Fire brigades and civil-protection teams move pallets of sandbags, pumps and foam drums over wet meadows, rubble and yards where nobody should ride on the machine. A supplier to these services needs a remote-controlled crawler forklift, worked by radio by one person walking nearby. The first machines must be with the brigades before the next flood season; then 60 a year.

It takes pallets 800 to 1,200 mm wide from the ground and sets them on truck beds. It passes farm gates and rides on a trailer. Some brigades have no crane: with its forks in a truck's pockets, it must hoist itself off the ground. The forks are spaced by remote control. Existing attachments must fit: carriage to ISO 2328 class 2, 407 mm over the lips, and 3/8 flat-face couplers to ISO 16028. It works all year in rain and mud, far from mains power. If the radio fails, or someone hits an emergency stop on either side, it stops and holds its load. Crews will climb on it.

Reliability matters more than price, but this is a working machine in the middle of its market. The maker cuts, welds, machines and assembles, and has suppliers for castings, forgings, mouldings, sheet metal, hydraulics and electronics.

| Need | Target |
|---|---|
| Payload | 2,500 kg, 500 mm ahead of the fork face |
| Lift | ground to at least 1,200 mm |
| Width over the forks | adjustable, at least 600 to 800 mm |
| Travelling width and height | at most 1,800 mm each |
| Length with forks | at most 2,600 mm |
| Mass | at most 3,000 kg |
| Speed | at least 3.5 km/h |
| Slope with full load | 25 % |
| Mean ground pressure, loaded | at most 55 kPa |
| Running time | 8 h of mixed work |

# The design

**Where the load stands**

The payload decides the layout. A counterbalanced machine has its fork face some 350 mm ahead of the front idlers, so the load hangs 850 mm ahead of them. With its own centre 900 mm behind them, it needs 2,500 × 850 / 900 = 2,360 kg just to balance, and 3,300 kg with 40 % in hand. It would also be about 3.4 m long. Both break the limits.

So the tracks reach forward on both sides of the forks. The mast stands in the recess of a U-shaped body, and the load centre lies 275 mm behind the idler axles. No counterweight is needed. The price is that the tracks must straddle the pallet.

A 1,200 mm pallet with 40 mm free on each side needs a gap of 1,280. With two 300 mm tracks that makes 1,880 mm, too wide for the gate. Tracks of 250 would fit, but I take 2,500 kg for the machine, so 49 kN stands on the ground when loaded, and over a contact length of 1.638 m they would press with 60 kPa. With 300 it is 50 kPa. I therefore keep 300 and let each track slide out by 150 mm. The gap goes from 980 to 1,280.

For power I weigh batteries against diesel. Eight hours at 13 kW is 104 kWh, or about 690 kg of battery. That brings the machine close to its mass limit, and nobody can refill it from a can in a flood. A 26 kW diesel drives a load-sensing pump of 28 cm³, which gives 73 l/min at 2,600 rpm.

**Tracks that carry, climb and slide**

On a 25 % slope the loaded machine needs 11.9 kN against gravity and about 4.8 kN for rolling, 16.7 kN in all. Each bought travel drive gives 3,000 N m at a cord radius of 183 mm, so the pair pulls 32.7 kN. A motor of 11 cm³ alone would pull only half of that, which is too little. One of 22 cm³ alone would reach 2.5 km/h, even with the pump's whole flow. I take a two-speed motor with both, a 45:1 gearbox and a spring brake. At 60 rpm and 1.152 m per turn it does 4.1 km/h.

Each track frame is a welded S355 box with five axles, a wheel on each side, sealed double-row bearings and lip seals. It hangs on two 100 × 100 × 20 square tubes that slide in sleeves across the hull on greased bronze pads. The load sits far ahead of these beams. Under its half share of 12.3 kN, the track frame pushes the front beam up with 12.3 × 1,204 / 268 = 55 kN and pulls the rear one down with 43 kN. With the track out, the front beam has 55 kN × 332 mm at the sleeve's outer pad, about 140 MPa from the load alone. That pad carries 123 kN, or 48 MPa on its face. This is high, even for a pad that seldom slides, so its wear must be worked out before release.

The sprocket keeps the rear beam from reaching the frame's outer plate. A 70 mm square bar between the beams takes over its moment, which the 12 mm inner plate would otherwise carry in bending.

A 63/30 cylinder on each side pulls with 43 kN at 180 bar. With full load the pads alone can take 34 kN at a friction of 0.1, so a loaded machine changes width only while rolling, when the tracks don't scrub sideways.

**A short mast that also pulls down**

A single-stage mast would need 1,200 mm of travel, 442 between its rollers, one roller of 108, and 130 under its foot: 1,880 mm, over the height limit. Two stages of channel 975 mm long do it. Two cylinders raise the inner mast by 675, and chains move the carriage twice as far, 1,350 mm.

With carriage and inner mast, each cylinder pushes 27.4 kN. A 60 mm bore needs 97 bar for that, and the valve allows 126. At full lift the cylinder is a column 1,470 mm long. Taken as a bare 36 mm rod all the way it buckles at 79 kN, a factor of 2.9, and the barrel is stiffer. A 30 mm rod would leave 1.4 on the same sum.

Hoisting the machine rules out cylinders that only push. A second pair of chains pulls the carriage down. A 55 mm bore, with a ring of 1,358 mm² round the rod, would need 191 bar to hoist 2,650 kg and 217 at the 3,000 kg limit, and the valve allows 195. The 60 mm bore has 1,809 mm² and needs 163 bar at the limit. It makes the cylinders thicker and slower.

The load's moment on the carriage is 24.5 kN × 0.71 m = 17.4 kN m. At full lift only two rollers a side remain in the rail, 240 mm apart, so each takes 36 kN of its 80 kN static rating.

The mast tilts 4° forward and 7° back on 50 mm pins, 890 mm up. Pivoted at its foot, the lowered crosshead would swing back 106 mm, and the wall is 75 mm behind it. The load needs 20 kN m; two 80/45 cylinders, 480 mm below the pins, push with 87.

A 32/20 cylinder moves each fork. Sliding a loaded fork takes about 7 kN at a friction of 0.15, more than for the greased pads because its shank rubs on the lower bar steel on steel, and the cylinder pulls 8.8.

**Making sixty a year**

Nothing here waits for a mould or pattern. Frames, hull and mast parts are S355 plate, mostly cut by laser and welded; the thickest are flame cut. The body is mostly 4 mm S235 sheet on a 10 mm deck, with S355 towers that carry the mast's pins. Beams and rails are sawn from stock section. Road wheels are turned from C45, and all pins but the steps' from 42CrMo4. Pivot seats are bored in line after welding, because the welds pull them off line. Engine, pump, valves, cylinders, drives, tracks, forks and chains are bought.

**Hoses, stops and access**

Hoses pass the deck through rubber-edged slots, reach the mast through a large opening in the cross wall, and hang in loops there. Both stop buttons and the receiver's contact lie in series with a stop relay. When it drops, the valves centre, the brakes close, the holding valves lock and the engine stops. If it had a single contact and that welded shut, the stop buttons would do nothing, so it is a bought unit of two relays with their contacts in series, and after a stop the engine can't start again unless both had dropped.

The body is welded and painted first. Then come the track units, tracks, mast, engine bay and covers. Six folding steps lead up the tank fronts, and the hood rests on ledges to bear a person. The engine is serviced through a rear door.

**Check against the brief**

- Payload: met on paper for the forks, rated 1,250 kg each, the chains, with 12.3 kN of load on each of 100 kN, and the cylinders; missed for the mast rails. The rollers press on them with about 840 MPa, more than their S355, with a yield strength of 345 MPa at 18 mm, bears without being rolled in. A harder channel must replace them before release, and is then to be tested.
- Lift: met, with the fork undersides from 3 to 1,353 mm. At a truck bed the tracks need 430 mm free beneath it.
- Fork width: met, 516 to 916 mm.
- Pallets: met up to 1,200 mm, with 40 mm a side and the tracks out.
- Travelling width: met with the tracks in, 1,604 mm over the panel handles; with the tracks out it is 1,880. Height: met, 1,602 mm over the lamps with the forks down.
- Length: met, 2,297 mm, or 2,394 with lowered forks tilted back.
- Mass: 2,500 kg is an estimate. The pieces add up to nearer 2,650 kg dry, and full tanks add some 90, so it is to be weighed against the 3,000 allowed.
- Speed: met, 4.1 km/h.
- Slope: met for pull; stability is to be tested.
- Ground pressure: met as a mean, 50 kPa, or about 52 at the higher mass; the load makes it uneven.
- Running time: 8 h at half power burns about 31 l of the 52 l tank. To be tested.
- Self-hoisting: met on paper for the cylinders' pull, and to be tested. At the 3,000 kg limit it takes 163 of the 195 bar, which leaves 32 for friction. The machine then hangs on the forks' lower hooks, whose strength is still to be worked out.
- Couplers: met, 3/8 to ISO 16028. Carriage: 407 mm over the lips, as ISO 2328 class 2 asks, but not met in profile: the lips have square flanks and the upper bar has no notches, so an attachment's locating lug finds no seat. Both bars must be cut to the standard's full profile and the fork slides matched to it; then the fit of existing attachments is to be tested.
- Stopping and holding: met on paper for the buttons, as either of the two relays cuts the circuit alone; to be tested. Not for a lost radio: the receiver's single stop contact may weld shut, and needs a second in series.
- Rain and mud: the rolling bearings are sealed and the beams wiped; to be tested.
- Price: not costed.
- Climbing: not shown; the steps and the 3 mm hood must be calculated for a person's weight.
- First machines before the flood season: open until suppliers give their delivery times.

Some weak spots stay open. With an idler on a stone, the inner frame plate reaches an estimated 290 MPa of its 355; fatigue at its welds must be calculated. The track tensioner is a plain screw without a recoil spring, and must get one. With the forks down, the inner mast hangs 25 mm over the ground, so it must be raised before travelling; a switch on the mast must enforce this. Only the tracks report their speed; lift, tilt, fork spacing and track width are judged by eye, and the buyer is to be asked whether that will do.

I haven't yet put the new fork bar profile, the harder mast channel, the receiver's second stop contact, the tensioner's recoil spring and the mast switch into the model that follows. They hold up its release.

design.py (build123d, millimetres) builds the pieces and their assembly, and ends with product, the parts list, where each made piece names the folder of its shop programs. Its other words: bodies: what moves as one, the first standing still; joins: how the copies of a body hold; joints: a tree, each at 0 in the pose drawn; stops: copies that meet at the end of a range; loops: pins that close a linkage; couples: gears, screws, belts and cables; followers: pushed along until they touch; rolls: how it runs on the floor; cables: drawn only; order: each copy with the way it comes from, and how far; show: about six seconds of the product at work; along: threaded on before the wire is fixed; carries: the load of its use; yearly: how many are made in a year; spec: the ratings, loads, sizes and flows of such a product; drives: what moves each axis; tools: tool points with their payload. Part 1 of 5:

FILE: design.py
"""Remote-controlled crawler forklift, 2,500 kg. x across, the forks point to -y, y = 0 is the front of the skirt."""
import math
from contextlib import contextmanager

from build123d import *


SIDES = {-1: "right", 1: "left"}  # as the machine drives
UP, DOWN, FRONT, REAR = (0, 0, 1), (0, 0, -1), (0, -1, 0), (0, 1, 0)
BASE = (Align.CENTER, Align.CENTER, Align.MIN)
PITCH = {3: 0.5, 4: 0.7, 5: 0.8, 6: 1, 8: 1.25, 10: 1.5, 12: 1.75, 16: 2, 20: 2.5, 24: 3}  # ISO coarse threads
CLEAR = {4: 4.5, 5: 5.5, 6: 6.6, 8: 9, 10: 11, 12: 13.5, 16: 17.5, 24: 26}  # clearance holes
HEXAGON = {6: (10, 4, 5.2), 8: (13, 5.3, 6.8), 10: (16, 6.4, 8.4), 12: (18, 7.5, 10.8), 16: (24, 10, 14.8), 20: (30, 12.5, 18), 24: (36, 15, 21.5)}  # across flats, head, nut
LOCK_NUT, THIN_NUT = {6: 7, 12: 14.4, 16: 19.6}, {12: 6, 16: 8, 24: 12}  # ISO 7040 and ISO 4035: height
DISC_SPRING = {6: (12.5, 6.2, 0.7, 0.78), 20: (40, 20.4, 2.25, 2.5)}  # DIN 2093 A: outside, bore, thickness, height as fitted; free, they are 1 and 3.15 high
WELD_NUT = (14, 6.5, 10.5, 0.9)  # DIN 929 M8: across flats, height, hole, collar
CIRCLIP = {16: (15.2, 1, 2.2), 25: (23.9, 1.2, 3), 30: (28.6, 1.5, 3.5), 35: (33, 1.5, 3.9), 40: (37.5, 1.75, 4.4)}  # DIN 471: groove, thickness, width
SLIP = 0.5  # play of a cut hole round what is welded or clamped in it
PIN_HEAD, SINK_D = 6, 13.44  # the latter is the head of a countersunk M6

# Tracks; sizes named _U run outward from the middle of a track
TRACK_X, TRACK_W, TRACK_PITCH, TRACK_LINKS, TRACK_PHASE = 640, 300, 72, 61, 63
IDLER_R, CARCASS, CORD, LUG_H, LUG_SWEEP = 162, 24, 10, 17, 55  # the cords lie CORD under the inner face
GUIDE_H, GUIDE_SHOULDER, GUIDE_U = 32, 20, (18, 63)  # the horns fill the room between the wheels, with 3 of play a side
DRIVE_HOLE = (34, 36)
TEETH, SPROCKET_T, TOOTH_TIP_R, TOOTH_ROOT_W, TOOTH_TIP_W = 16, 25, 194, 34, 14
SPROCKET_R = TEETH * TRACK_PITCH / (2 * math.pi) - CORD
TRACK_RUN = round((TRACK_LINKS * TRACK_PITCH - math.pi * (IDLER_R + SPROCKET_R + 2 * CORD)) / 2)
TRACK_SLOPE = 2 * math.atan((SPROCKET_R - IDLER_R) / TRACK_RUN)  # of the top run, in radians
IDLER_Y, IDLER_Z = -895, IDLER_R + CARCASS + LUG_H
SPROCKET_Y, SPROCKET_Z = IDLER_Y + TRACK_RUN, SPROCKET_R + CARCASS + LUG_H
WHEEL_D, WHEEL_W, WHEEL_U, WHEEL_PITCH, WHEEL_FIRST = 200, 65, 66, 268, -598
WHEEL_Y = [WHEEL_FIRST + k * WHEEL_PITCH for k in range(5)]
WHEEL_Z = CARCASS + LUG_H + WHEEL_D / 2
WHEEL_CAP, IDLER_CAP = (165, 144), (145, 120)  # diameter, screw circle
CAP_T, CAP_RECESS, CAP_SCREWS = 5, 2, 6
BEARING_D, BEARING_OD, BEARING_W, BEARING_AT = 35, 72, 27, 10  # bearing 3207
SEAL_D, SEAL_OD, SEAL_W = 45, 62, 8
BORE_CLIP = (75, 2.5)  # DIN 472 groove and thickness
SHAFT_NUT_W, AXLE_U, AXLE_THREAD, AXLE_PITCH, AXLE_KEY = 9, 117, 16, 1.5, 12
IDLER_HUB_D, RIM_D, RIM_T, DISC_T, DISC_AT, WINDOWS = 160, 2 * IDLER_R, 8, 8, 52, 6  # the rim is cut from pipe
ROLLER_D, ROLLER_Y = 110, 20
ROLLER_Z = round(IDLER_Z + IDLER_R - ROLLER_D / 2 + (ROLLER_Y - IDLER_Y) * math.tan(TRACK_SLOPE)) + 2  # it carries the top run a little above the straight
FRAME_U, FRAME_T, FRAME_LOW, FRAME_TOP, FRAME_HIGH = 51, 12, 85, 250, 340
FRAME_NOSE, FRAME_MOUTH, FRAME_TAIL, STRIP_T, STRIP_IN = -875, -795, 534, 10, 5
SLIDER_T, SLIDER_TAIL, HORN_Y, HORN_Z = 100, -690, -850, 320
TENSION_Z, TENSION_LUG_Y, TENSION_LUG_T, TENSION_ROD_L, TENSION_DEPTH = 293, -660, 50, 390, 36  # a plain screw tensioner
DRIVE_PILOT, DRIVE_CIRCLE, HUB_PILOT, HUB_CIRCLE, DRIVE_BOLTS = 165, 192, 190, 215, 9  # faces of the travel drive
DRIVE_END_U, HUB_END_U, PORT_AT, DRAIN_UP, PICKUP_AT = -160, 135, (28, 32), 52, (50, 8)  # ports: back and up from the axis
RIB_Y, RIB_W, ROLLER_STUD = (578, 763), 50, 24

# Track extension
BEAM, BEAM_WALL, BEAM_Y, BEAM_Z, BEAM_IN = 100, 20, (316, 584), 276, 5
BEAM_OUT = (TRACK_X + FRAME_U + FRAME_T + 3, TRACK_X - 34)
SLEEVE, SLEEVE_WALL, SLEEVE_X, SLEEVE_R, WIPER_T = 160, 20, 496, 30, 6
SLEEVE_GAP = (SLEEVE - BEAM) / 2 - SLEEVE_WALL
PAD_X, PAD_THREAD, PAD_PITCH, PAD_PLAY, PAD_PINS = (188, 458), 24, 1.5, 0.1, 15  # the last is for a pin spanner
FIXED_PAD, ADJUSTING_PAD = (60, SLEEVE_GAP - PAD_PLAY, SLEEVE_WALL), (50, 8, 34)  # diameter, head, stud
BEAM_TIE = 70  # square bar
BEAM_TIE_X, BEAM_TIE_L = TRACK_X - FRAME_U - FRAME_T - BEAM_TIE, BEAM_Y[1] - BEAM_Y[0] - BEAM
WIDTH_STROKE, WIDTH_Y, WIDTH_Z, WIDTH_PIN_X, WIDTH_LUG_T, WIDTH_LUG_W = 150, sum(BEAM_Y) / 2, 290, (115, 470), 20, 80

# Hull and deck
HULL_X, HULL_T, HULL_LOW, HULL_FRONT, HULL_REAR_T = 411, 25, 170, 150, 20
DECK_Z, DECK_T, SKIRT_X, SKIRT_IN, SKIRT_LOW, SKIRT_T = 533, 10, 775, 485, 475, 10
BODY_REAR, BUMPER_T, BUMPER_Z, RUB_Y, RUB_Z = 905, 20, (465, 710), 430, (465, 515)
BELLY_T, BELLY_FRONT, BELLY_SCREW_Y = 6, 260, (290, 580, 870)
DECK_SLOTS, DECK_SLOT, TRIM_T, TRIM_LIP = ((-360, 455), (-360, 792)), (94, 184, 20), 2, 8  # ways for hoses: places; width, length, corner; their rubber edges
TOWER_Y, TOWER_TOP, CLOSER_T, TOWER_TAB = 103, 1304, 3, (180, 280)  # a tab in a notch of the deck places each tower

# Tanks and body
SHEET, BODY_X, TANK_Y, TANK_TOP, TANK_R, TANK_BACK = 4, 762, 6, 1300, 55, 270
WALL_X, WALL_Y, WALL_TOP, OPENING_X, OPENING_TOP = BODY_X - SHEET, 325, 1450, 285, 1190
WALL_WAYS = {"Long wall trim": ((-615, 1352), (240, 74, 25)), "Short wall trim": ((663, 1352), (68, 66, 25))}  # for hoses and leads: place; width, height, corner
SIDE_FRONT, SIDE_TOP, KNEE_Y, HOOD_T, COVER_T = 272, 1437, 778, 3, 2
KNEE_Z = SIDE_TOP - (BODY_REAR - KNEE_Y)
DOOR_Y, DOOR_Z, DOOR_GAP, HINGE_Z, HINGE_D, HINGE_L = (335, 860), (572, 1005), 3, (650, 930), 13, 25
REAR_DOOR_AT, VENT, VENT_PITCH, VENT_ROWS = (465, 735), (210, 11.5), (220, 16), 25  # the hinge side and the sill of the engine's service door; the doors' slots
LATCH_AT, LATCH_SCREWS, LATCH_GRIP, CAM_T = (822, 790), 60, SHEET + 0.5, 4
PANEL_Y, PANEL_Z, PANEL_LAP = (312, 872), (1035, 1422), 52
PANEL_SCREWS = [(424, 1396), (642, 1396), (342, 1300), (342, 1130), (396, 1061), (642, 1061), (842, 1130), (842, 1248)]
HANDLE_AT, HANDLE, HOOD_HANDLE_AT = (590, 1260), (120, 34, 8, 12), (420, 600)  # span, height, rod, bend radius
GRAB_X, GRAB_Y, GRAB = 750, 550, (410, 48, 16, 24)
LEDGE_W, FRONT_LEDGE_W, LEDGE_T, LEDGE_SCREW_X, HOOD_SCREW_Y, REAR_SCREW_Z = 50, 25, 10, 724, (390, 560, 730), (750, 1010, 1270)
WALL_BARS = {"stiffener": (1227, (-305, 0, 305)), "crossbar": (1110, (-318, 318))}  # height, screws
WALL_BAR = (680, 26, 12)
STEP_X, STEP_TOP, STEP_PITCH, STEP_W, STEP_H, STEP_OUT = 636, 1170, 267, 148, 176, 51
STEP_T, STEP_BRACKET_T, STEP_PAD_T, STEP_SCREWS, STEP_GAP, STEP_BEND = 2.5, 6, 12, (96, 100), 0.6, 9
STEP_PIVOT, STEP_FLANGE, STEP_PIN_D = (-54, 34), 31, 12  # up from the step's middle, out from the tank
DETENT_AT, DETENT_HOLE, PLUNGER = (30, STEP_PIVOT[1]), 3.6, (8, 16, 4.5, 1.5)  # a ball plunger holds each step up: thread, length, ball, stroke
DIMPLE_PITCH, DIMPLE_UP, DIMPLE_D, DIMPLE_H, DIMPLE_HOLE = 35, 11.5, 12, 4, 7
GAUGES, GAUGE_PAD = {-1: (-512, 1175, 76), 1: (535, 674, 127)}, (36, 10)  # x, z, bolt spacing; width and thickness of the pad under each bolt
FILTER_AT, FILTER_HOLE, FILTER_CIRCLE, RING_T = (-642, 190), 90, 122, 12
NECK_AT, NECK_H, DIVERTER_AT, DIVERTER_SCREWS = {-1: (-525, 165), 1: (712, 109)}, 22, (652, 205), 90
NECK, SUCTION_NECK = (56, 40, 30, 1.5), (74, 58, 48, 2)  # outside, spigot, thread, pitch
FILLERS = {-1: SUCTION_NECK, 1: NECK}
OUTLETS, INLETS = {-1: (527, 585, SUCTION_NECK), 1: (715, 1250, NECK)}, {-1: (527, 860, NECK), 1: (620, 1250, NECK)}  # x, z, neck; the fuel's lie over its level
STEM_L, STEM_HEXAGON, INLET_L, COCKS = 40, 12, {-1: 80, 1: 62}, {-1: (32, 24, 90), 1: (6, 8, 35)}  # a cock's bore, ball radius and lever
PLUG_AT, SUMP_PLUG_AT = (540, 140), (100, 565)  # drain plugs: x and y under each tank; x and z in the bumper, for the engine's oil
LAMP_X, LAMP_POST, LAMP_Z, LAMP_POST_LOW, REAR_LAMP_Y, REAR_LAMP_Z, LAMP = 682, (40, 30), 1496, 1395, 808, 1485, 90
BRACKET_T, COUPLER_X, COUPLER_Z, COUPLER_THREAD, STOP_AT, STOP_FIX = 6, (528, 605), 1472, 22, (723, 1420), (20, 22)
BRACKET_Y = WALL_Y - LAMP_POST[1] - BRACKET_T
GLAND_HOLE, HOOD_GLANDS = 12.5, {s: (s * (LAMP_X - 45), KNEE_Y - 30) for s in SIDES}
BEACON_AT, AERIAL_AT = (600, 620), (-420, 700)

# Mast
RAIL_D, RAIL_W, RAIL_T, RAIL_L, RAIL_Y = 144, 55, 18, 975, 22
RAIL_BACK, RAIL_MID = RAIL_Y + RAIL_D, RAIL_Y + RAIL_D / 2
INNER_X, ROLLER_ROOM, INNER_LOW, OUTER_LOW = 236, 41, 175, 155  # the inner web's outer face, the room for a roller, the rails' feet
OUTER_X = INNER_X + ROLLER_ROOM + RAIL_T
LIFT_DOWN, LIFT_UP = 150, 525
GUIDE_D, GUIDE_W, GUIDE_BORE, GUIDE_RING, STUB_D = RAIL_D - 2 * RAIL_T - 0.4, 39, 40, 23, 60
SHIM, SHIM_ROOM, SIDE_PLAY = 1, 0.4, 0.1  # the shim behind each roller is picked to leave this side play
MAST_ROLLER_Z, CARRIAGE_ROLLER_Z = (232, 570, 900), (358, 598, 800)  # the outer two carry; the middle one takes over from one that runs out of the rail
FOOT_T, TIE_Z, TIE_T, TIE_Y, HEAD_Z, HEAD_T, HEAD_Y = 25, 770, 50, (RAIL_BACK + 5, 241), 1100, 50, (174, 250)
RAM_X, RAM_Y, RAM_TOP, RAM_D, RAM_BORE, RAM_ROD = 344, 97, 1062, 70, 60, 36  # a stout rod, as the cylinder is a column pinned at both ends
RAM_STUD, RAM_HOLE, BALL_SEAT = 20, 24, (36, 10)  # each end floats in its hole, on a spherical washer and its seat, DIN 6319
PIVOT_Y, PIVOT_Z, PIVOT_D, PIVOT_LUG_X, PIVOT_LUG_T, PIVOT_LUG_R, PIVOT_CIRCLE, BUSH_D = 204, 890, 50, 382, 25, 52, 74, 60
BOSS_D, BOSS_OUT, PIVOT_PLAY = 90, 8, 1.5
TILT_X, TILT_Z, TILT_Y, TILT_LUG_T, TILT_LUG_R, TILT_FORWARD, TILT_BACK = 262.5, 410, (210, 575), 25, 46, 4, 7
BALL_JOINT, TILT_HOLE = (55, 47, 20), 54.98  # spherical plain bearing GE 35: outside, ball, outer ring's width; its seat is M7
CHAIN_PITCH, CHAIN_H, CHAIN_PIN, CHAIN_PACK, CHAIN_W = 15.875, 15, 5.94, 9.6, 32.7  # leaf chain LH1066 of ISO 4347: plates' depth, pin, four plates, width over the pins
CHAIN_R = round(2.7 * CHAIN_PITCH + CHAIN_H / 2)  # the sheaves' tread is over five pitches across, as ISO 4347 asks
SHEAVE_D, SHEAVE_W, SHEAVE_PIN, SHEAVE_BUSH, CHEEK_T, SHEAVE_ROOM = 102, 41, 30, 34, 10, 42
LIFT_CHAIN_X, TOP_SHEAVE, DOWN_CHAIN_X, LOW_SHEAVE = 115, (138, 1050), (SHEAVE_ROOM + CHEEK_T) / 2, (92, 232)
LOW_BAR_T, LOW_WEB_T, LOW_WEB_X, LOW_BAR_Z = RAIL_T, 12, 2 * DOWN_CHAIN_X + CHEEK_T / 2, (180, 340)
HOSE_D, HOSE_R, PULLEY_W, CLAMP_Z, CLAMP_PITCH, CLAMP_T = 10, 42, 27, 886, 22, 14  # the fork cylinders' hoses
PULLEY_X = LOW_WEB_X + 0.5 + PULLEY_W / 2
BLOCK_Z, BLOCK_T, BLOCK_Y, ANCHOR_HEAD, ANCHOR_STUD = 1026, 20, (116, HEAD_Y[0] - 10), 28, 95
POST_X, POST_T, POST_FOOT_T, POST_SCREW_X = 49, 10, 25, 76  # the anchor block's bracket
BLOCK_HALF, BLOCK_SLOPE = POST_X + POST_T + 5, 3
MANIFOLD_Y, MANIFOLD_W, MANIFOLD_Z, MANIFOLD_SCREWS = 208, 80, (700, 725), 104

# Carriage and forks
BAR_X, BAR_H, BAR_T, BAR_BACK, BAR_LOW = 460, 70, 55, -25, 394
BAR_FRONT, BAR_TOP = BAR_BACK - BAR_T, BAR_LOW + 407  # ISO 2328 class 2: 407 over the lips
LIP_W, LIP_H, NOTCH_W = 16, 13, 120  # hook lips of ISO 2328 class 2, with square flanks
WEB_T, CARRIAGE_T = 15, 20
CHEEK_X = INNER_X - RAIL_T - ROLLER_ROOM - CARRIAGE_T
LUG_Z, LUG_T, YOKE_Z, YOKE_T, YOKE_Y = 402, 25, 745, 55, (22, 60)  # chain lugs
FORK_X, FORK_W, FORK_T, FORK_L, FORK_LOW, FORK_HEEL, FORK_TOP = 377, 100, 40, 1220, 303, 350, 868
SLIDE_L, SLIDE_W, SLIDE_T, SLIDE_SCREWS, SLIDE_PLAY = 220, 25, 14, 60, 0.3  # bronze slides in the hooks, long enough not to cock
SPREAD_Z, SPREAD_IN, SPREAD_OUT, SPREAD_D, SPREAD_EYE, EYE_PLAY = {-1: 755, 1: 440}, 169, 31, 40, 21, 2
DIVIDER_X, DIVIDER_H, DIVIDER_SCREWS = (60, 152), 40, ((110, 32), (134, 50))
SET_SCREW_D, SET_SCREW_L, CHEEK_R, CHEEK_DROP = 6, 16, 30, 40  # a top cheek reaches further under its pin, where the load bears
EYE_ROOM = SPREAD_EYE / 2 + EYE_PLAY  # a fork may lift in its hooks without bending the rod
FORK_PIN_GRIP, LOCK_PIN_GRIP = FORK_TOP - SPREAD_Z[-1] + EYE_ROOM, FORK_TOP - SPREAD_Z[-1] - EYE_ROOM + 0.3
KNOB_D, KNOB_H, KNOB_T, KNOB_NECK = 26, 28, 5, 14

# Engine bay
ENGINE_Y, ENGINE_Z, MOUNT_X, MOUNT_Y, MOUNT_H, ENGINE_FOOT_T, FLYWHEEL_X = 630, 790, (-110, 330), 190, 50, 14, -220
MOUNT_STUD, MOUNT_THREAD = 37, 12
SILENCER_X, SILENCER_Y, SILENCER_D, LAGGING, EXHAUST_AT, TAILPIPE_D, CLEANER_Y = (-120, 280), 125, 120, 15, (230, 1225), 45, -115
PUMP_PILOT, PUMP_BOLTS = 101.6, 146  # SAE B
COOLER_X, COOLER_T, COOLER_W, COOLER_H, COOLER_FEET = 550, 120, 516, 640, (150, 486)
DUCT_X, DUCT_ROOF_X, DUCT_T, DUCT_GAP = (565, 755), 660, 3, 4
BATTERY, BATTERY_X, BATTERY_Y, STRAP_T, STRAP_W, STRAP_FOOT = (175, 207, 190), -648, (500, 707), 3, 40, 18  # case L1 of EN 50342
STRAP_PAD = 5  # 6 mm rubber, squeezed
SHELF_X, SHELF_Z, SHELF_T, SHELF_REAR = -420, 1021, 8, 880
VALVE_AT, VALVE_FEET, SECTIONS, SECTION_W = (-580, 460), (264, 70), 7, 32
BOX_AT, BOX, BOX_FEET, BOARD, BOARD_HOLES, BOARD_Z = (-580, 785), (220, 150, 70), 168, (170, 110, 1.6), (160, 100), 12
UNITS_Y, UNIT_FEET = 640, 84
UNITS_X = {"Radio receiver": -690, "Heading sensor": -620, "Fuse box": -550, "Stop relay": -480}
HUNG_X, HUNG_Y = -725, {"Battery isolator": 565, "Main fuse": 690, "Horn": 815}  # under the shelf, just behind the door


def outline(*corners):
    """A polygon through (x, y), or (x, y, radius) where the corner is round."""
    points = [c[:2] for c in corners]
    turn = sum(a[0] * b[1] - b[0] * a[1] for a, b in zip(points, points[1:] + points[:1]))
    with BuildSketch() as shape:
        Polygon(*(points if turn > 0 else points[::-1]), align=None)
        for x, y, radius in (c for c in corners if len(c) == 3):
            fillet(shape.vertices().sort_by_distance((x, y, 0))[0], radius)
    return shape.sketch


def both_halves(*corners):
    """The corners on the +x side, and back along their mirror images."""
    return [*corners, *[(-c[0], *c[1:]) for c in corners[::-1]]]


def oblong(x0, x1, y0, y1, radius=0):
    return outline(*[(x, y, radius) if radius else (x, y) for x, y in ((x0, y0), (x1, y0), (x1, y1), (x0, y1))])


def half_section(*corners):
    """An outline of (radius, z), to revolve about Z."""
    return Plane.XZ * outline(*corners)


def block(x0, x1, y0, y1, z0, z1, radius=0, mode=Mode.ADD):
    extrude(Pos(0, 0, z0) * oblong(x0, x1, y0, y1, radius), z1 - z0, mode=mode)


def rod(d, start, end, mode=Mode.ADD):
    way = Vector(end) - Vector(start)
    with Locations(Plane(start, z_dir=way)):
        Cylinder(d / 2, way.length, align=BASE, mode=mode)


def hexagon(flats, z0, z1, mode=Mode.ADD):
    extrude(Pos(0, 0, z0) * outline(*circle_of(6, flats / math.cos(math.pi / 6))), z1 - z0, mode=mode)


def circle_of(count, d, first=0, about=(0, 0)):
    return [(about[0] + d / 2 * math.cos(a), about[1] + d / 2 * math.sin(a)) for a in (math.radians(first + 360 * k / count) for k in range(count))]


def holes(d, *places):
    with Locations(*places):
        Hole(d / 2)


def tapped(d, depth, start, way):
    """A blind thread, and its core hole three pitches deeper."""
    rod(d, start, Vector(start) + Vector(way) * depth, Mode.SUBTRACT)
    rod(round(d - PITCH[d] + 0.01, 1), start, Vector(start) + Vector(way) * (depth + 3 * PITCH[d]), Mode.SUBTRACT)


def drilled(d, depth, start, way):
    """A blind hole that ends in the drill's point."""
    revolve(Plane(start, z_dir=way).location * half_section((0, 0), (d / 2, 0), (d / 2, depth), (0, depth + 0.3 * d)), Axis(start, way), mode=Mode.SUBTRACT)


def grease_way(head, middle, d):
    """From a nipple in a pin's head to the middle of its bearing."""
    tapped(6, 8, (0, 0, head), UP)
    rod(5, (0, 0, head), (0, 0, middle + 8), Mode.SUBTRACT)
    rod(3, (0, 0, middle), (-d / 2, 0, middle), Mode.SUBTRACT)


def bent_strip(thickness, *corners):
    """The section of a bent sheet, from its middle line through (x, y) and (x, y, inner radius)."""
    banks = []
    for hand in (1, -1):
        bank = []
        for k, corner in enumerate(corners):
            here = Vector(corner[:2])
            before = (here - Vector(corners[k - 1][:2])).normalized() if k else None
            after = (Vector(corners[k + 1][:2]) - here).normalized() if k + 1 < len(corners) else before
            before = after if before is None else before
            normal = Vector(0, 0, 1).cross(before + after) / (1 + before.dot(after))
            spot = here + normal * (hand * thickness / 2)
            bank.append((spot.X, spot.Y, *[r + thickness * (before.cross(after).Z * hand < 0) for r in corner[2:]]))
        banks.append(bank)
    return outline(*banks[0], *banks[1][::-1])


# ---------------------------------------------------------------- standard parts
def socket_screw(d, length):  # ISO 4762
    head = {3: 5.5, 4: 7, 5: 8.5, 6: 10, 8: 13, 10: 16, 12: 18}[d] / 2
    with BuildPart() as screw:
        revolve(half_section((0, -length), (0.42 * d, -length), (d / 2, 0.08 * d - length), (d / 2, 0), (head, 0), (head, d), (0, d)), Axis.Z)
        hexagon(0.8 * d, 0.45 * d, d, Mode.SUBTRACT)
    return screw.part


def button_screw(d, length):  # ISO 7380
    with BuildPart() as screw:
        revolve(half_section((0, -length), (0.42 * d, -length), (d / 2, 0.08 * d - length), (d / 2, 0), (0.875 * d, 0), (0.875 * d, 0.1 * d), (0.72 * d, 0.36 * d), (0.42 * d, 0.55 * d), (0, 0.55 * d)), Axis.Z)
        hexagon(0.63 * d, 0.2 * d, d, Mode.SUBTRACT)
    return screw.part


def make_slide_screw():  # ISO 10642
    with BuildPart() as screw:
        revolve(half_section((0, -20), (2.4, -20), (3, -19.4), (3, 3 - SINK_D / 2), (SINK_D / 2, 0), (0, 0)), Axis.Z)
        hexagon(4, -2.5, 0, Mode.SUBTRACT)
    return screw.part


def make_set_screw():  # ISO 4026
    r = SET_SCREW_D / 2
    with BuildPart() as screw:
        revolve(half_section((0, -SET_SCREW_L), (r - 0.5, -SET_SCREW_L), (r, 0.5 - SET_SCREW_L), (r, 0), (0, 0)), Axis.Z)
        hexagon(r, -3.5, 0, Mode.SUBTRACT)
    return screw.part


def hexagon_bolt(d, length):  # ISO 4017
    with BuildPart() as bolt:
        hexagon(HEXAGON[d][0], 0, HEXAGON[d][1])
        revolve(half_section((0, -length), (d / 2 - 0.6, -length), (d / 2, 0.6 - length), (d / 2, 0), (0, 0)), Axis.Z)
    return bolt.part


def hexagon_nut(d):  # ISO 4032
    with BuildPart() as nut:
        hexagon(HEXAGON[d][0], 0, HEXAGON[d][2])
        Hole(d / 2)
    return nut.part


def lock_nut(d):  # ISO 7040
    flats, _, height = HEXAGON[d]
    with BuildPart() as nut:
        hexagon(flats, 0, height)
        revolve(half_section((0, height), (0.47 * flats, height), (0.47 * flats, LOCK_NUT[d], 0.07 * flats), (0, LOCK_NUT[d])), Axis.Z)
        Hole(d / 2)
    return nut.part


def thin_nut(d):  # ISO 4035
    with BuildPart() as nut:
        hexagon(HEXAGON[d][0], 0, THIN_NUT[d])
        Hole(d / 2)
    return nut.part


def make_weld_nut():  # DIN 929
    flats, height, hole, collar = WELD_NUT
    with BuildPart() as nut:
        hexagon(flats, 0, height)
        rod(hole - 0.1, (0, 0, 0), (0, 0, -collar))
        Hole(4)
    return nut.part


def disc_spring(d):  # DIN 2093
    outside, bore, thick, height = DISC_SPRING[d]
    with BuildPart() as spring:
        revolve(half_section((outside / 2, 0), (outside / 2, thick), (bore / 2, height), (bore / 2, height - thick)), Axis.Z)
    return spring.part


def make_grease_nipple():  # DIN 71412 A, M6
    with BuildPart() as nipple:
        extrude(outline(*circle_of(6, 7 / math.cos(math.pi / 6), 30)), 3)
        revolve(half_section((0, -5.5), (2.4, -5.5), (3, -4.9), (3, 3), (2.45, 4.4), (2.45, 5.8), (3.25, 6.8), (3.25, 7.9), (1.6, 10.5), (1, 10.5), (1, 10), (0, 10)), Axis.Z)
        with Locations((0, 0, 9.6)):
            Sphere(0.9)  # the ball that closes it
        rod(2.5, (0, 0, -5.5), (0, 0, 3), Mode.SUBTRACT)
    return nipple.part


def ring(bore, outside, width, edge=0):
    with BuildPart() as piece:
        Cylinder(outside / 2, width, align=BASE)
        if edge:
            chamfer(piece.edges().filter_by(GeomType.CIRCLE), edge)
        Hole(bore / 2)
    return piece.part


def shaft_circlip(d):  # DIN 471
    groove, thick, wide = CIRCLIP[d]
    with BuildPart() as clip:
        with BuildSketch():
            Circle(groove / 2 + wide)
            with Locations((0, -groove / 2 - 0.4 * wide)):
                RectangleRounded(3.4 * wide, 2 * wide, 0.4 * wide)
                Rectangle(wide, 4 * wide, mode=Mode.SUBTRACT)
            Circle(groove / 2, mode=Mode.SUBTRACT)
        extrude(amount=thick)
    return clip.part


def make_bore_circlip():  # DIN 472
    with BuildPart() as clip:
        with BuildSketch():
            Circle(BORE_CLIP[0] / 2)
            Circle(BORE_CLIP[0] / 2 - 6.4, mode=Mode.SUBTRACT)
            Rectangle(9.6, BORE_CLIP[0], align=(Align.CENTER, Align.MAX), mode=Mode.SUBTRACT)
        extrude(amount=BORE_CLIP[1])
    return clip.part


def inner_ring(bore, race, width):
    with BuildPart() as piece:
        revolve(half_section((bore / 2, 0), (race / 2, 0), (race / 2, 4), (race / 2 + 4, 4), (race / 2 + 4, width - 4), (race / 2, width - 4), (race / 2, width), (bore / 2, width)), Axis.Z)
    return piece.part


def race_of(race, width):
    return [(race / 2 + 0.03, width), (race / 2 + 0.03, width - 3.97), (race / 2 + 4.03, width - 3.97), (race / 2 + 4.03, 3.97), (race / 2 + 0.03, 3.97), (race / 2 + 0.03, 0)]


def make_wheel_bearing_outer_ring():
    with BuildPart() as piece:
        revolve(half_section((BEARING_OD / 2, 0, 1), (BEARING_OD / 2, BEARING_W, 1), *race_of(49, BEARING_W)), Axis.Z)
    return piece.part


def make_wheel_seal():
    r, out = SEAL_D / 2, SEAL_OD / 2
    with BuildPart() as seal:
        revolve(half_section((r + 1.8, 0), (out - 0.6, 0), (out, 0.8), (out, SEAL_W), (out - 2.2, SEAL_W), (out - 2.2, 2.2), (r + 2.6, 2.2), (r + 2.6, 7.6), (r + 1.8, 7.6), (r, 5.8), (r + 1.6, 2.2)), Axis.Z)
    return seal.part


def make_shaft_nut():  # KM 7
    with BuildPart() as nut:
        revolve(half_section((BEARING_D / 2, 0), (22, 0), (26, 2.3), (26, SHAFT_NUT_W), (BEARING_D / 2, SHAFT_NUT_W)), Axis.Z)
        with PolarLocations(26, 4):
            Box(4, 5, 3 * SHAFT_NUT_W, mode=Mode.SUBTRACT)
    return nut.part


def headed_pin(d, grip):
    """The head lies under z = 0; a DIN 471 groove begins at z = grip."""
    groove, thick, _ = CIRCLIP[d]
    r, end = d / 2 - 0.025, grip + 7
    with BuildPart() as pin:
        revolve(half_section((0, -PIN_HEAD), (d / 2 + 4, -PIN_HEAD), (d / 2 + 5, 1 - PIN_HEAD), (d / 2 + 5, 0), (r, 0), (r, grip), (groove / 2, grip), (groove / 2, grip + thick + 0.1), (r, grip + thick + 0.1), (r, end - 1.5), (r - 1, end), (0, end)), Axis.Z)
    return pin.part


# ---------------------------------------------------------------- tracks
TRACK_WHEELS = ((SPROCKET_Y, SPROCKET_Z, SPROCKET_R, math.pi, math.pi + TRACK_SLOPE), (IDLER_Y, IDLER_Z, IDLER_R, TRACK_SLOPE, math.pi - TRACK_SLOPE))  # centre, radius, where the wrap begins, wrap


def outward(angle):
    return Vector(-math.sin(angle), math.cos(angle), 0)


def on_track(s):
    """The place at s along the cords, from under the sprocket round the rear (X across, Z outward from the inner face), and the radius there."""
    for y, z, r, start, wrap in TRACK_WHEELS * 2:
        arc = wrap * (r + CORD)
        if s <= arc + TRACK_RUN:
            angle = start + min(s, arc) / (r + CORD)
            spot = Vector(y, z, 0) + outward(angle) * r + outward(angle + math.pi / 2) * max(s - arc, 0)
            return Plane(spot, x_dir=DOWN, z_dir=outward(angle)).location, r * (s < arc)
        s -= arc + TRACK_RUN


def track_loop(offset):
    rear, front = ([Vector(y, z, 0) + outward(start + k * wrap / 2) * (r + offset) for k in range(3)] for y, z, r, start, wrap in TRACK_WHEELS)
    with BuildSketch() as loop:
        with BuildLine():
            for arc, other in ((rear, front), (front, rear)):
                ThreePointArc(*arc)
                Line(arc[-1], other[0])
        make_face()
    return loop.sketch


def tread_lug(radius):
    """One toothed chevron; where the track is bent round a wheel, its crown is round."""
    def middle(x):
        return LUG_SWEEP * (0.5 - (abs(x) / (TRACK_W / 2)) ** 1.3)
    across, half, top = [k * (TRACK_W / 2 - 2) / 8 for k in range(-8, 9)], TRACK_W / 2, CARCASS + LUG_H
    foot = Pos(0, 0, CARCASS - 8) * outline(*[(x, middle(x) + (25 if k % 2 else 14)) for k, x in enumerate(across)], *[(x, middle(x) - 21) for x in across[::-4]])
    with BuildPart() as lug:
        extrude(foot, 2 * LUG_H, dir=(0, -14, 26))
        extrude(foot, 2 * LUG_H, dir=(0, 12, 26), mode=Mode.INTERSECT)
        extrude(Plane.XZ * outline(*both_halves((half, 0), (half, top - 16), (half - 32, top))), TRACK_PITCH, both=True, mode=Mode.INTERSECT)
        if radius:
            rod(2 * (radius + top), (-half, 0, -radius), (half, 0, -radius), Mode.INTERSECT)
    return lug.part


def make_track():
    links = [TRACK_PHASE + k * TRACK_PITCH for k in range(TRACK_LINKS)]
    lug = {radius: tread_lug(radius) for radius in (0, IDLER_R, SPROCKET_R)}
    with BuildPart() as guide:
        extrude(Plane.YZ * outline(*both_halves((22, 6), (8, -GUIDE_H))), GUIDE_U[1], both=True)
        inner, outer = GUIDE_U
        extrude(Plane.XZ * outline((inner, 6), (inner + 6, -GUIDE_H), (inner + 20, -GUIDE_H), (outer - 2, -GUIDE_SHOULDER), (outer, 0), (outer, 6)), 22, both=True, mode=Mode.INTERSECT)
    with BuildPart() as hole:
        block(-DRIVE_HOLE[0] / 2, DRIVE_HOLE[0] / 2, -DRIVE_HOLE[1] / 2, DRIVE_HOLE[1] / 2, -CARCASS / 2, 1.5 * CARCASS)
    with BuildPart() as track:
        extrude(track_loop(CARCASS) - track_loop(0), TRACK_W / 2, both=True)
        add([spot * lug[radius] for spot, radius in (on_track(s + (TRACK_PITCH - LUG_SWEEP) / 2) for s in links)]
            + [on_track(s + TRACK_PITCH / 2)[0] * Rot(0, 0, turn) * guide.part for s in links for turn in (0, 180)], clean=False)
        add([on_track(s)[0] * hole.part for s in links], clean=False, mode=Mode.SUBTRACT)
    return track.part


def make_sprocket():
    root = SPROCKET_R - 0.05
    with BuildPart() as sprocket:
        with BuildSketch():
            Circle(root)
            with PolarLocations(0, TEETH, start_angle=270 + 360 * TRACK_PHASE / (TEETH * TRACK_PITCH)):
                add(outline((root - 4, -TOOTH_ROOT_W / 2 - 1), (TOOTH_TIP_R, -TOOTH_TIP_W / 2, 5), (TOOTH_TIP_R, TOOTH_TIP_W / 2, 5), (root - 4, TOOTH_ROOT_W / 2 + 1)))
        extrude(amount=SPROCKET_T)
        Hole((HUB_PILOT + SLIP) / 2)
        holes(CLEAR[12], *circle_of(DRIVE_BOLTS, HUB_CIRCLE))
    return sprocket.part


def make_travel_drive_motor():
    with BuildPart() as motor:
        revolve(half_section((0, DRIVE_END_U), (70, DRIVE_END_U, 8), (70, -80), (DRIVE_PILOT / 2, -68), (DRIVE_PILOT / 2, -FRAME_U), (107.5, -FRAME_U), (107.5, -31), (65, -31), (65, 40), (72, 40), (72, 60), (0, 60)), Axis.Z)
        for d, x, y in ((28, -PORT_AT[0], PORT_AT[1]), (28, *PORT_AT), (16, 0, DRAIN_UP)):  # G1/2 ports and G1/4 case drain
            rod(d, (x, y, DRIVE_END_U), (x, y, DRIVE_END_U - 20))
        for x, y in circle_of(DRIVE_BOLTS, DRIVE_CIRCLE, 90):
            rod(12, (x, y, -FRAME_U), (x, y, -31), Mode.SUBTRACT)
    return motor.part


def make_travel_drive_hub():
    face = -SPROCKET_T / 2
    with BuildPart() as hub:
        revolve(half_section((65.05, -30), (120, -30), (120, face), (HUB_PILOT / 2, face), (HUB_PILOT / 2, HUB_END_U - 16), (HUB_PILOT / 2 - 2, HUB_END_U - 15), (HUB_PILOT / 2, HUB_END_U - 14), (HUB_PILOT / 2, HUB_END_U, 2), (0, HUB_END_U), (0, 60.05), (72.05, 60.05), (72.05, 39.95), (65.05, 39.95)), Axis.Z)
        holes(12, *circle_of(DRIVE_BOLTS, HUB_CIRCLE))
        for x, y in circle_of(12, HUB_PILOT - 12):  # the cover's sunk screws
            rod(20, (x, y, HUB_END_U - 9), (x, y, HUB_END_U), Mode.SUBTRACT)
            rod(10, (x, y, HUB_END_U - 9), (x, y, HUB_END_U - 2))
        for y in (-40, 40):  # oil plugs
            rod(16, (0, y, HUB_END_U - 3), (0, y, HUB_END_U), Mode.SUBTRACT)
    return hub.part


def wheel_body(d, edge, cap):
    """Seal seat, bearing seat and circlip groove, from the frame's side outward."""
    seat, groove, face = (BEARING_OD - 0.03) / 2, BEARING_AT + BEARING_W, WHEEL_W - CAP_RECESS  # N7: the outer ring turns
    with BuildPart() as wheel:
        revolve(half_section((SEAL_OD / 2 + 0.5, 0), (d / 2, 0, 3), (d / 2, WHEEL_W, edge), (cap[0] / 2 + 0.5, WHEEL_W), (cap[0] / 2 + 0.5, face), (seat + 1, face), (seat, face - 1),
                             (seat, groove + BORE_CLIP[1] + 0.15), (BORE_CLIP[0] / 2, groove + BORE_CLIP[1] + 0.15), (BORE_CLIP[0] / 2, groove), (seat, groove), (seat, BEARING_AT), (SEAL_OD / 2, BEARING_AT), (SEAL_OD / 2, 1)), Axis.Z)
        for x, y in circle_of(CAP_SCREWS, cap[1]):
            tapped(6, 12, (x, y, face), DOWN)
    return wheel.part


def make_road_wheel():
    return wheel_body(WHEEL_D, 8, WHEEL_CAP)


def make_idler_hub():
    return wheel_body(IDLER_HUB_D, 2, IDLER_CAP)


def hub_cap(d, circle):
    with BuildPart() as cap:
        Cylinder(d / 2, CAP_T, align=BASE)
        holes(CLEAR[6], *circle_of(CAP_SCREWS, circle))
    return cap.part


def make_wheel_cap():
    return hub_cap(*WHEEL_CAP)


def make_idler_cap():
    return hub_cap(*IDLER_CAP)


def make_idler_disc():
    with BuildPart() as disc:
        with BuildSketch():
            Circle(RIM_D / 2 - RIM_T - 0.1)
            with PolarLocations(0, WINDOWS, start_angle=90):
                add(outline((95, -27, 8), (134, -47, 8), (143, 0, 90), (134, 47, 8), (95, 27, 8)), mode=Mode.SUBTRACT)
        extrude(amount=DISC_T)
        Hole(IDLER_HUB_D / 2 + 0.1)
    return disc.part


def make_idler_rim():
    return ring(RIM_D - 2 * RIM_T, RIM_D, WHEEL_W)


def make_wheel_axle():  # its collar stops against the frame and carries a seal; a key in either end holds it while the nuts are turned
    r, relief, collar = BEARING_D / 2 - 0.005, AXLE_U - AXLE_THREAD, (FRAME_U + FRAME_T, WHEEL_U + BEARING_AT)
    half = [(r, relief - 3), (r - 1.2, relief - 3), (r - 1.2, relief), (r, relief), (r, AXLE_U - 1.5), (r - 1.5, AXLE_U), (0, AXLE_U)]
    with BuildPart() as axle:
        revolve(half_section(*[(x, -z) for x, z in half[::-1]], (r, collar[0]), (SEAL_D / 2, collar[0]), (SEAL_D / 2, collar[1] - 1), (SEAL_D / 2 - 1, collar[1]), (r, collar[1]), *half), Axis.Z)
        for k in SIDES:
            drilled(AXLE_KEY, AXLE_KEY + 4, (0, 0, k * AXLE_U), (0, 0, -k))
            hexagon(AXLE_KEY + 0.1, *sorted((k * AXLE_U, k * (AXLE_U - AXLE_KEY))), Mode.SUBTRACT)
    return axle.part


def make_wheel_spacer():  # the seal runs on it
    return ring(BEARING_D + 0.1, SEAL_D, WHEEL_U + BEARING_AT - FRAME_U - FRAME_T, 1)


def make_idler_spacer():
    return ring(BEARING_D + 0.1, SEAL_D, WHEEL_U + BEARING_AT - SLIDER_T / 2, 1)


def make_upper_roller_shaft():
    with BuildPart() as shaft:
        revolve(half_section((0, -FRAME_T - ROLLER_STUD), (8, -FRAME_T - ROLLER_STUD), (8, 0), (20, 0), (20, 6), (15, 6), (15, 42), (22, 42), (22, 48, 2), (0, 48)), Axis.Z)
    return shaft.part


def make_upper_roller_shell():
    r = ROLLER_D / 2
    with BuildPart() as shell:
        revolve(half_section((15.03, 6.05), (r, 6.05, 3), (r, 48, 4), (r - 14, 48), (r - 18, 40), (32, 40), (30, 46), (23, 46), (23, 41.95), (15.03, 41.95)), Axis.Z)
    return shell.part


def beam_window(y):
    half = (BEAM + SLIP) / 2
    return oblong(y - half, y + half, BEAM_Z - BEAM / 2, BEAM_Z + half, BEAM_WALL)


FRAME_FRONT = [(FRAME_MOUTH, FRAME_TOP, 5), (FRAME_MOUTH, 172, 10), (FRAME_NOSE, 172, 15), (FRAME_NOSE, FRAME_LOW, 15)]


def make_frame_inner_plate():
    tail = SPROCKET_Y + 120
    with BuildPart() as plate:
        extrude(outline(*FRAME_FRONT, (tail, FRAME_LOW, 100), (tail, FRAME_HIGH, 100), (235, FRAME_HIGH, 20), (150, FRAME_TOP, 20)), FRAME_T)
        for y in BEAM_Y:
            extrude(beam_window(y), FRAME_T, mode=Mode.SUBTRACT)
        holes(BEARING_D + 0.3, *[(y, WHEEL_Z) for y in WHEEL_Y])
        holes(DRIVE_PILOT + SLIP, (SPROCKET_Y, SPROCKET_Z))
        holes(CLEAR[12], *circle_of(DRIVE_BOLTS, DRIVE_CIRCLE, 90, (SPROCKET_Y, SPROCKET_Z)))
    return plate.part


def make_frame_outer_plate():
    with BuildPart() as plate:
        extrude(outline(*FRAME_FRONT, (FRAME_TAIL + 5, FRAME_LOW, 10), (FRAME_TAIL + 5, FRAME_TOP, 10), (420, FRAME_TOP, 15), (388, FRAME_HIGH, 15), (244, FRAME_HIGH, 15), (212, FRAME_TOP, 15),
                        (ROLLER_Y + 55, FRAME_TOP, 15), (ROLLER_Y + 32, FRAME_HIGH, 20), (ROLLER_Y - 32, FRAME_HIGH, 20), (ROLLER_Y - 55, FRAME_TOP, 15)), FRAME_T)
        extrude(beam_window(BEAM_Y[0]), FRAME_T, mode=Mode.SUBTRACT)
        holes(BEARING_D + 0.3, *[(y, WHEEL_Z) for y in WHEEL_Y])
        holes(16.4, (ROLLER_Y, ROLLER_Z))
    return plate.part


def flat(x0, x1, y0, y1, thickness, radius=0):
    with BuildPart() as plate:
        extrude(oblong(x0, x1, y0, y1, radius), thickness)
    return plate.part


def make_frame_bottom_strip():
    return flat(-FRAME_U, FRAME_U, FRAME_NOSE + STRIP_IN, FRAME_TAIL, STRIP_T)


def make_frame_top_strip():
    return flat(-FRAME_U, FRAME_U, FRAME_MOUTH + STRIP_IN, BEAM_Y[0] - BEAM / 2, STRIP_T)


def make_frame_rear_strip():
    return flat(-FRAME_U, FRAME_U, BEAM_Y[0] + BEAM / 2, BEAM_Y[1] - BEAM / 2, STRIP_T)


def make_frame_end_plate():
    return flat(-FRAME_U, FRAME_U, FRAME_LOW + STRIP_IN + STRIP_T, FRAME_TOP - STRIP_IN - STRIP_T, STRIP_T)


def make_drive_rib():  # two of them stiffen the plate that carries a travel drive
    root, (front, rear) = TRACK_X - FRAME_U - FRAME_T, RIB_Y
    with BuildPart() as rib:
        extrude(outline((root, front), (root, rear), (root - 12, rear), (root - RIB_W, rear - 80, 30), (root - RIB_W, front, 8)), FRAME_T)
    return rib.part


def make_idler_slider():
    low, high = FRAME_LOW + STRIP_IN + STRIP_T, FRAME_TOP - STRIP_IN - STRIP_T - 1.5
    with BuildPart() as slider:
        extrude(outline((SLIDER_TAIL, low, 8), (SLIDER_TAIL, high, 8), (HORN_Y, high, 8), (HORN_Y, HORN_Z, 8), (IDLER_Y - 15, HORN_Z, 15), (IDLER_Y - 50, 245, 30), (IDLER_Y - 50, 160, 30), (IDLER_Y + 10, low, 20)), SLIDER_T)
        holes(BEARING_D + 0.3, (IDLER_Y, IDLER_Z))
        tapped(24, TENSION_DEPTH + 4, (HORN_Y, TENSION_Z, SLIDER_T / 2), (-1, 0, 0))
    return slider.part


def make_tension_lug():
    foot = FRAME_TOP - STRIP_IN
    with BuildPart() as lug:
        extrude(outline(*both_halves((FRAME_U - 1, foot), (30, TENSION_Z + 32, 15))), TENSION_LUG_T)
        holes(CLEAR[24], (0, TENSION_Z))
    return lug.part


def make_tension_rod():
    with BuildPart() as stud:
        rod(24, (0, 0, 0), (0, 0, -TENSION_ROD_L))
    return stud.part


def box_tube(size, wall, radius, length):
    with BuildPart() as tube:
        with BuildSketch():
            RectangleRounded(size, size, radius)
            RectangleRounded(size - 2 * wall, size - 2 * wall, radius - wall, mode=Mode.SUBTRACT) if radius > wall else Rectangle(size - 2 * wall, size - 2 * wall, mode=Mode.SUBTRACT)
        extrude(amount=length)
    return tube.part


def make_front_slide_beam():
    return box_tube(BEAM, BEAM_WALL, BEAM_WALL, BEAM_OUT[0] - BEAM_IN)


def make_rear_slide_beam():
    return box_tube(BEAM, BEAM_WALL, BEAM_WALL, BEAM_OUT[1] - BEAM_IN)


def make_beam_tie():  # welded all round between the two beams, it keeps the rear one from bending the frame's plate
    return flat(-BEAM_TIE / 2, BEAM_TIE / 2, -BEAM_TIE / 2, BEAM_TIE / 2, BEAM_TIE_L)


def slide_pad(d, head, stud):
    """It is screwed into the sleeve's wall from inside, and is turned and greased from outside."""
    r = PAD_THREAD / 2
    with BuildPart() as pad:
        revolve(half_section((0, -stud), (r - 1, -stud), (r, 1 - stud), (r, -3), (r - 1.2, -3), (r - 1.2, 0), (d / 2, 0), (d / 2, head - 1.5), (d / 2 - 1.5, head), (0, head)), Axis.Z)
        tapped(6, 8, (0, 0, -stud), UP)
        Hole(2.5)
        for k in SIDES:
            drilled(3, 5, (k * PAD_PINS / 2, 0, -stud), UP)
    return pad.part


def make_wear_pad():  # its head lies on the wall, and takes the load
    return slide_pad(*FIXED_PAD)


def make_adjusting_pad():  # opposite each wear pad, it takes up the tubes' tolerance and the wear
    return slide_pad(*ADJUSTING_PAD)


def make_beam_wiper():
    with BuildPart() as wiper:
        with BuildSketch():
            RectangleRounded(BEAM + 2 * SLEEVE_GAP, BEAM + 2 * SLEEVE_GAP, SLEEVE_R - SLEEVE_WALL)
            RectangleRounded(BEAM, BEAM, BEAM_WALL, mode=Mode.SUBTRACT)
        extrude(amount=WIPER_T)
    return wiper.part


def make_width_lug():
    with BuildPart() as lug:
        extrude(oblong(WIDTH_PIN_X[1] - 27, BEAM_TIE_X, WIDTH_Y - WIDTH_LUG_W / 2, WIDTH_Y + WIDTH_LUG_W / 2), WIDTH_LUG_T)
        holes(WIDTH_RAM[3], (WIDTH_PIN_X[1], WIDTH_Y))
    return lug.part

# Cylinders with fork ends: bore, rod, tube, pin, fork width, slot, neck, piston; the barrel's pin lies along Y at the origin
WIDTH_RAM, TILT_RAM = (63, 30, 73, 25, 46, WIDTH_LUG_T + 1, 32, 40), (80, 45, 95, 35, 62, TILT_LUG_T + 3, TILT_LUG_R + 8, 50)
RAM_BASE = 22


def tilt_length(back):
    """From pin to pin of a tilt cylinder, with the mast so many degrees back."""
    y, z, a = TILT_Y[0] - PIVOT_Y, TILT_Z - PIVOT_Z, math.radians(back)
    return math.hypot(PIVOT_Y + y * math.cos(a) + z * math.sin(a) - TILT_Y[1], PIVOT_Z - y * math.sin(a) + z * math.cos(a) - TILT_Z)


WIDTH_CLOSED, TILT_CLOSED = WIDTH_PIN_X[1] - WIDTH_PIN_X[0], tilt_length(-TILT_FORWARD)
TILT_STROKE, TILT_OUT = tilt_length(TILT_BACK) - TILT_CLOSED, tilt_length(0) - TILT_CLOSED


TILT_KEEPER = (TILT_RAM[4] + TILT_RAM[5]) / 4  # a set screw in this ear keeps the greased pin from turning in the fork


def clevis(ram, x, way):
    pin, wide, slot, neck = ram[3:7]
    rod(2 * pin, (x, -wide / 2, 0), (x, wide / 2, 0))
    block(*sorted((x, x + way * (neck + 8))), -wide / 2, wide / 2, -pin, pin)
    block(*sorted((x - way * 2 * pin, x + way * (neck - 2))), -slot / 2, slot / 2, -2 * pin, 2 * pin, mode=Mode.SUBTRACT)
    rod(pin + 0.2, (x, -wide, 0), (x, wide, 0), Mode.SUBTRACT)
    if ram == TILT_RAM:
        rod(SET_SCREW_D, (x, TILT_KEEPER, 0), (x, TILT_KEEPER, 2 * pin), Mode.SUBTRACT)


def ram_barrel(ram, closed, stroke):
    bore, stem, tube, _, _, _, neck, piston = ram
    floor, front = neck + RAM_BASE, closed - neck - 12
    with BuildPart() as barrel:
        rod(tube, (neck, 0, 0), (front, 0, 0))
        clevis(ram, 0, 1)
        block(floor, floor + piston + stroke, -18, 18, tube / 2 - 5, tube / 2 + 15, 4)  # ports and holding valve
        rod(bore, (floor, 0, 0), (floor + piston + stroke, 0, 0), Mode.SUBTRACT)
        rod(stem + 0.1, (floor, 0, 0), (front, 0, 0), Mode.SUBTRACT)
    return barrel.part


def ram_rod(ram, closed):
    bore, stem, _, _, _, _, neck, piston = ram
    with BuildPart() as plunger:
        rod(bore - 0.1, (neck + RAM_BASE, 0, 0), (neck + RAM_BASE + piston, 0, 0))
        rod(stem, (neck + RAM_BASE, 0, 0), (closed - neck, 0, 0))
        clevis(ram, closed, -1)
    return plunger.part


def make_width_pin():
    return headed_pin(WIDTH_RAM[3], WIDTH_RAM[4] + 0.3)


def make_tilt_pin():
    with BuildPart() as pin:
        add(headed_pin(TILT_RAM[3], TILT_RAM[4] + 0.3))
        grease_way(-PIN_HEAD, TILT_RAM[4] / 2, TILT_RAM[3])
    return pin.part


# ---------------------------------------------------------------- hull and deck
UNDER_DECK = DECK_Z - DECK_T
MOUNTS = [(x, ENGINE_Y + k * MOUNT_Y) for x in MOUNT_X for k in SIDES]
COOLER_BOLTS = [(COOLER_X + i * COOLER_FEET[0] / 2, ENGINE_Y + k * COOLER_FEET[1] / 2) for i in SIDES for k in SIDES]
STRAP_Y = (BATTERY_Y[0] - BATTERY[1] / 2 - 0.4, BATTERY_Y[1] + BATTERY[1] / 2 + 0.4)
STRAP_BOLTS = [(BATTERY_X, STRAP_Y[0] - STRAP_FOOT), (BATTERY_X, STRAP_Y[1] + STRAP_FOOT)]


def make_hull_side():
    half = (SLEEVE + SLIP) / 2
    with BuildPart() as plate:
        extrude(outline((HULL_FRONT, UNDER_DECK), (HULL_FRONT, 260, 30), (HULL_FRONT + 70, HULL_LOW, 30), (BODY_REAR, HULL_LOW), (BODY_REAR, UNDER_DECK)), HULL_T)
        for y in BEAM_Y:
            extrude(oblong(y - half, y + half, BEAM_Z - SLEEVE / 2, BEAM_Z + half, SLEEVE_R), HULL_T, mode=Mode.SUBTRACT)
        extrude(oblong(*BEAM_Y, WIDTH_Z - 45, BEAM_Z + half), HULL_T, mode=Mode.SUBTRACT)
        extrude(oblong(SPROCKET_Y - 60, SPROCKET_Y + 60, 202, 300, 25), HULL_T, mode=Mode.SUBTRACT)
        for y in BELLY_SCREW_Y:
            tapped(10, 16.5, (y, HULL_LOW, HULL_T / 2), (0, 1, 0))
    return plate.part


PAD_HOLES = [(a, b, SLEEVE_X + s * x) for a, b in ((0, 1), (0, -1), (1, 0)) for s in SIDES for x in PAD_X]  # in a sleeve's top, its bottom, and its side away from the other sleeve


def make_sleeve():
    with BuildPart() as sleeve:
        add(box_tube(SLEEVE, SLEEVE_WALL, SLEEVE_R, 2 * SLEEVE_X))
        for a, b, z in PAD_HOLES:
            rod(PAD_THREAD, (a * BEAM / 2, b * BEAM / 2, z), (a * SLEEVE, b * SLEEVE, z), Mode.SUBTRACT)
    return sleeve.part


def make_hull_rear_plate():
    return flat(-HULL_X, HULL_X, HULL_LOW, UNDER_DECK, HULL_REAR_T)


def make_width_anchor():
    with BuildPart() as plate:
        extrude(oblong(-WIDTH_PIN_X[0] - 27, WIDTH_PIN_X[0] + 27, BEAM_Y[0] + SLEEVE / 2, BEAM_Y[1] - SLEEVE / 2), WIDTH_LUG_T)
        holes(WIDTH_RAM[3], *[(s * WIDTH_PIN_X[0], WIDTH_Y) for s in SIDES])
    return plate.part


def make_tilt_anchor():
    with BuildPart() as plate:
        extrude(oblong(TILT_Y[1] - TILT_LUG_R, BEAM_Y[1] + SLEEVE / 2 - SLEEVE_R, BEAM_Z + SLEEVE / 2, UNDER_DECK), TILT_LUG_T)
        holes(TILT_HOLE, (TILT_Y[1], TILT_Z))
    return plate.part


def make_belly_plate():
    with BuildPart() as plate:
        extrude(oblong(-HULL_X - HULL_T - 4, HULL_X + HULL_T + 4, BELLY_FRONT, BODY_REAR, 10), BELLY_T)
        holes(CLEAR[10] + 1, *[(s * (HULL_X + HULL_T / 2), y) for s in SIDES for y in BELLY_SCREW_Y])
        holes(30, (0, BELLY_SCREW_Y[1] + 150))  # drain
        holes(40, *[(s * PAD_X[0], y) for s in SIDES for y in BEAM_Y])  # for the grease gun
    return plate.part


def opening(wide, long, radius, more=0):
    return oblong(-wide / 2 - more, wide / 2 + more, -long / 2 - more, long / 2 + more, radius + more)


def edge_trim(size, depth):
    """A rubber angle, stuck round the edge of an opening; its lip lies on z = 0."""
    with BuildPart() as trim:
        extrude(opening(*size, TRIM_LIP), TRIM_T)
        extrude(opening(*size), -depth)
        extrude(opening(*size, -TRIM_T), depth + TRIM_T, both=True, mode=Mode.SUBTRACT)
    return trim.part


def make_deck():
    inner, outer = SKIRT_IN + SKIRT_T, SKIRT_X - SKIRT_T
    with BuildPart() as deck:
        extrude(outline(*both_halves((HULL_X, WALL_Y), (HULL_X, TOWER_Y), (inner, TOWER_Y), (inner, SKIRT_T), (outer, SKIRT_T), (outer, BODY_REAR))), DECK_T)
        for spot in DECK_SLOTS:
            extrude(Pos(*spot) * opening(*DECK_SLOT), DECK_T, mode=Mode.SUBTRACT)
        for s in SIDES:
            block(*sorted((s * HULL_X, s * (HULL_X + HULL_T + SLIP / 2))), TOWER_TAB[0] - SLIP / 2, TOWER_TAB[1] + SLIP / 2, 0, DECK_T, mode=Mode.SUBTRACT)
        holes(NECK[0] + 4, *[(s * PLUG_AT[0], PLUG_AT[1]) for s in SIDES])
        holes(CLEAR[12], *MOUNTS)
        holes(8, *COOLER_BOLTS, *STRAP_BOLTS)
    return deck.part


def make_front_skirt():
    return flat(SKIRT_IN, SKIRT_X, SKIRT_LOW, DECK_Z, SKIRT_T)


def make_side_skirt():
    return flat(SKIRT_T, BODY_REAR, SKIRT_LOW, DECK_Z, SKIRT_T)


def make_inner_skirt():
    return flat(SKIRT_T, TOWER_Y, SKIRT_LOW, DECK_Z, SKIRT_T)


def make_rubbing_strip():
    return flat(RUB_Y, BODY_REAR, *RUB_Z, SKIRT_T, 4)


def make_bumper():
    with BuildPart() as plate:
        extrude(oblong(-SKIRT_X, SKIRT_X, *BUMPER_Z, 12), BUMPER_T)
        holes(NECK[1] + SLIP, SUMP_PLUG_AT)
    return plate.part


def make_tower():
    with BuildPart() as plate:
        extrude(outline((TOWER_Y, DECK_Z), (WALL_Y, DECK_Z), (WALL_Y, TOWER_TOP), (TOWER_Y, TOWER_TOP, 6)) + oblong(*TOWER_TAB, UNDER_DECK + 1, DECK_Z), HULL_T)
        holes(BOSS_D + 0.2, (PIVOT_Y, PIVOT_Z))
    return plate.part


def pivot_boss(bore):
    r, seat, end, lead = BOSS_D / 2, BUSH_D / 2, HULL_T + BOSS_OUT, (BUSH_D - bore) / 2 + 0.5
    with BuildPart() as boss:
        revolve(half_section((seat + 0.5, 0), (r - 0.5, 0), (r, 0.5), (r, end - 1), (r - 1, end), (seat + 0.5, end), (bore / 2, end - lead), (bore / 2, lead)), Axis.Z)
    return boss.part


def make_pivot_boss():  # the two are bored in line once the body is welded
    return pivot_boss(BUSH_D)


def make_tower_cover():
    front, top = TOWER_Y + 3 + CLOSER_T / 2, TANK_TOP - CLOSER_T / 2
    with BuildPart() as cover:
        extrude(bent_strip(CLOSER_T, (front, DECK_Z), (front, top, 4), (WALL_Y, top)), SKIRT_IN - HULL_X - HULL_T)
    return cover.part


# ---------------------------------------------------------------- tanks
TANK_IN = (SKIRT_IN + SHEET, BODY_X - SHEET)


def tank_shell(s):
    """Front and top in one; X is the machine's y, Y its z, and Z runs across."""
    def local(x):
        return x - min(s * v for v in TANK_IN)
    x, z, spacing = GAUGES[s]
    with BuildPart() as shell:
        extrude(bent_strip(SHEET, (TANK_Y + SHEET / 2, DECK_Z), (TANK_Y + SHEET / 2, TANK_TOP - SHEET / 2, TANK_R - SHEET), (TANK_BACK, TANK_TOP - SHEET / 2)), TANK_IN[1] - TANK_IN[0])
        for k in SIDES:
            rod(CLEAR[10], (TANK_Y, z + k * spacing / 2, local(x)), (TANK_Y + SHEET, z + k * spacing / 2, local(x)), Mode.SUBTRACT)
        for d, (x, y) in [(FILLERS[s][1] + SLIP, NECK_AT[s])] + [(FILTER_HOLE, FILTER_AT)] * (s < 0):
            rod(d, (y, TANK_TOP, local(x)), (y, TANK_TOP - SHEET, local(x)), Mode.SUBTRACT)
    return shell.part


def make_oil_tank_shell():
    return tank_shell(-1)


def make_fuel_tank_shell():
    return tank_shell(1)


def make_tank_side():
    with BuildPart() as plate:
        extrude(outline((TANK_Y, DECK_Z), (TANK_BACK, DECK_Z), (TANK_BACK, TANK_TOP), (TANK_Y, TANK_TOP, TANK_R)), SHEET)
    return plate.part
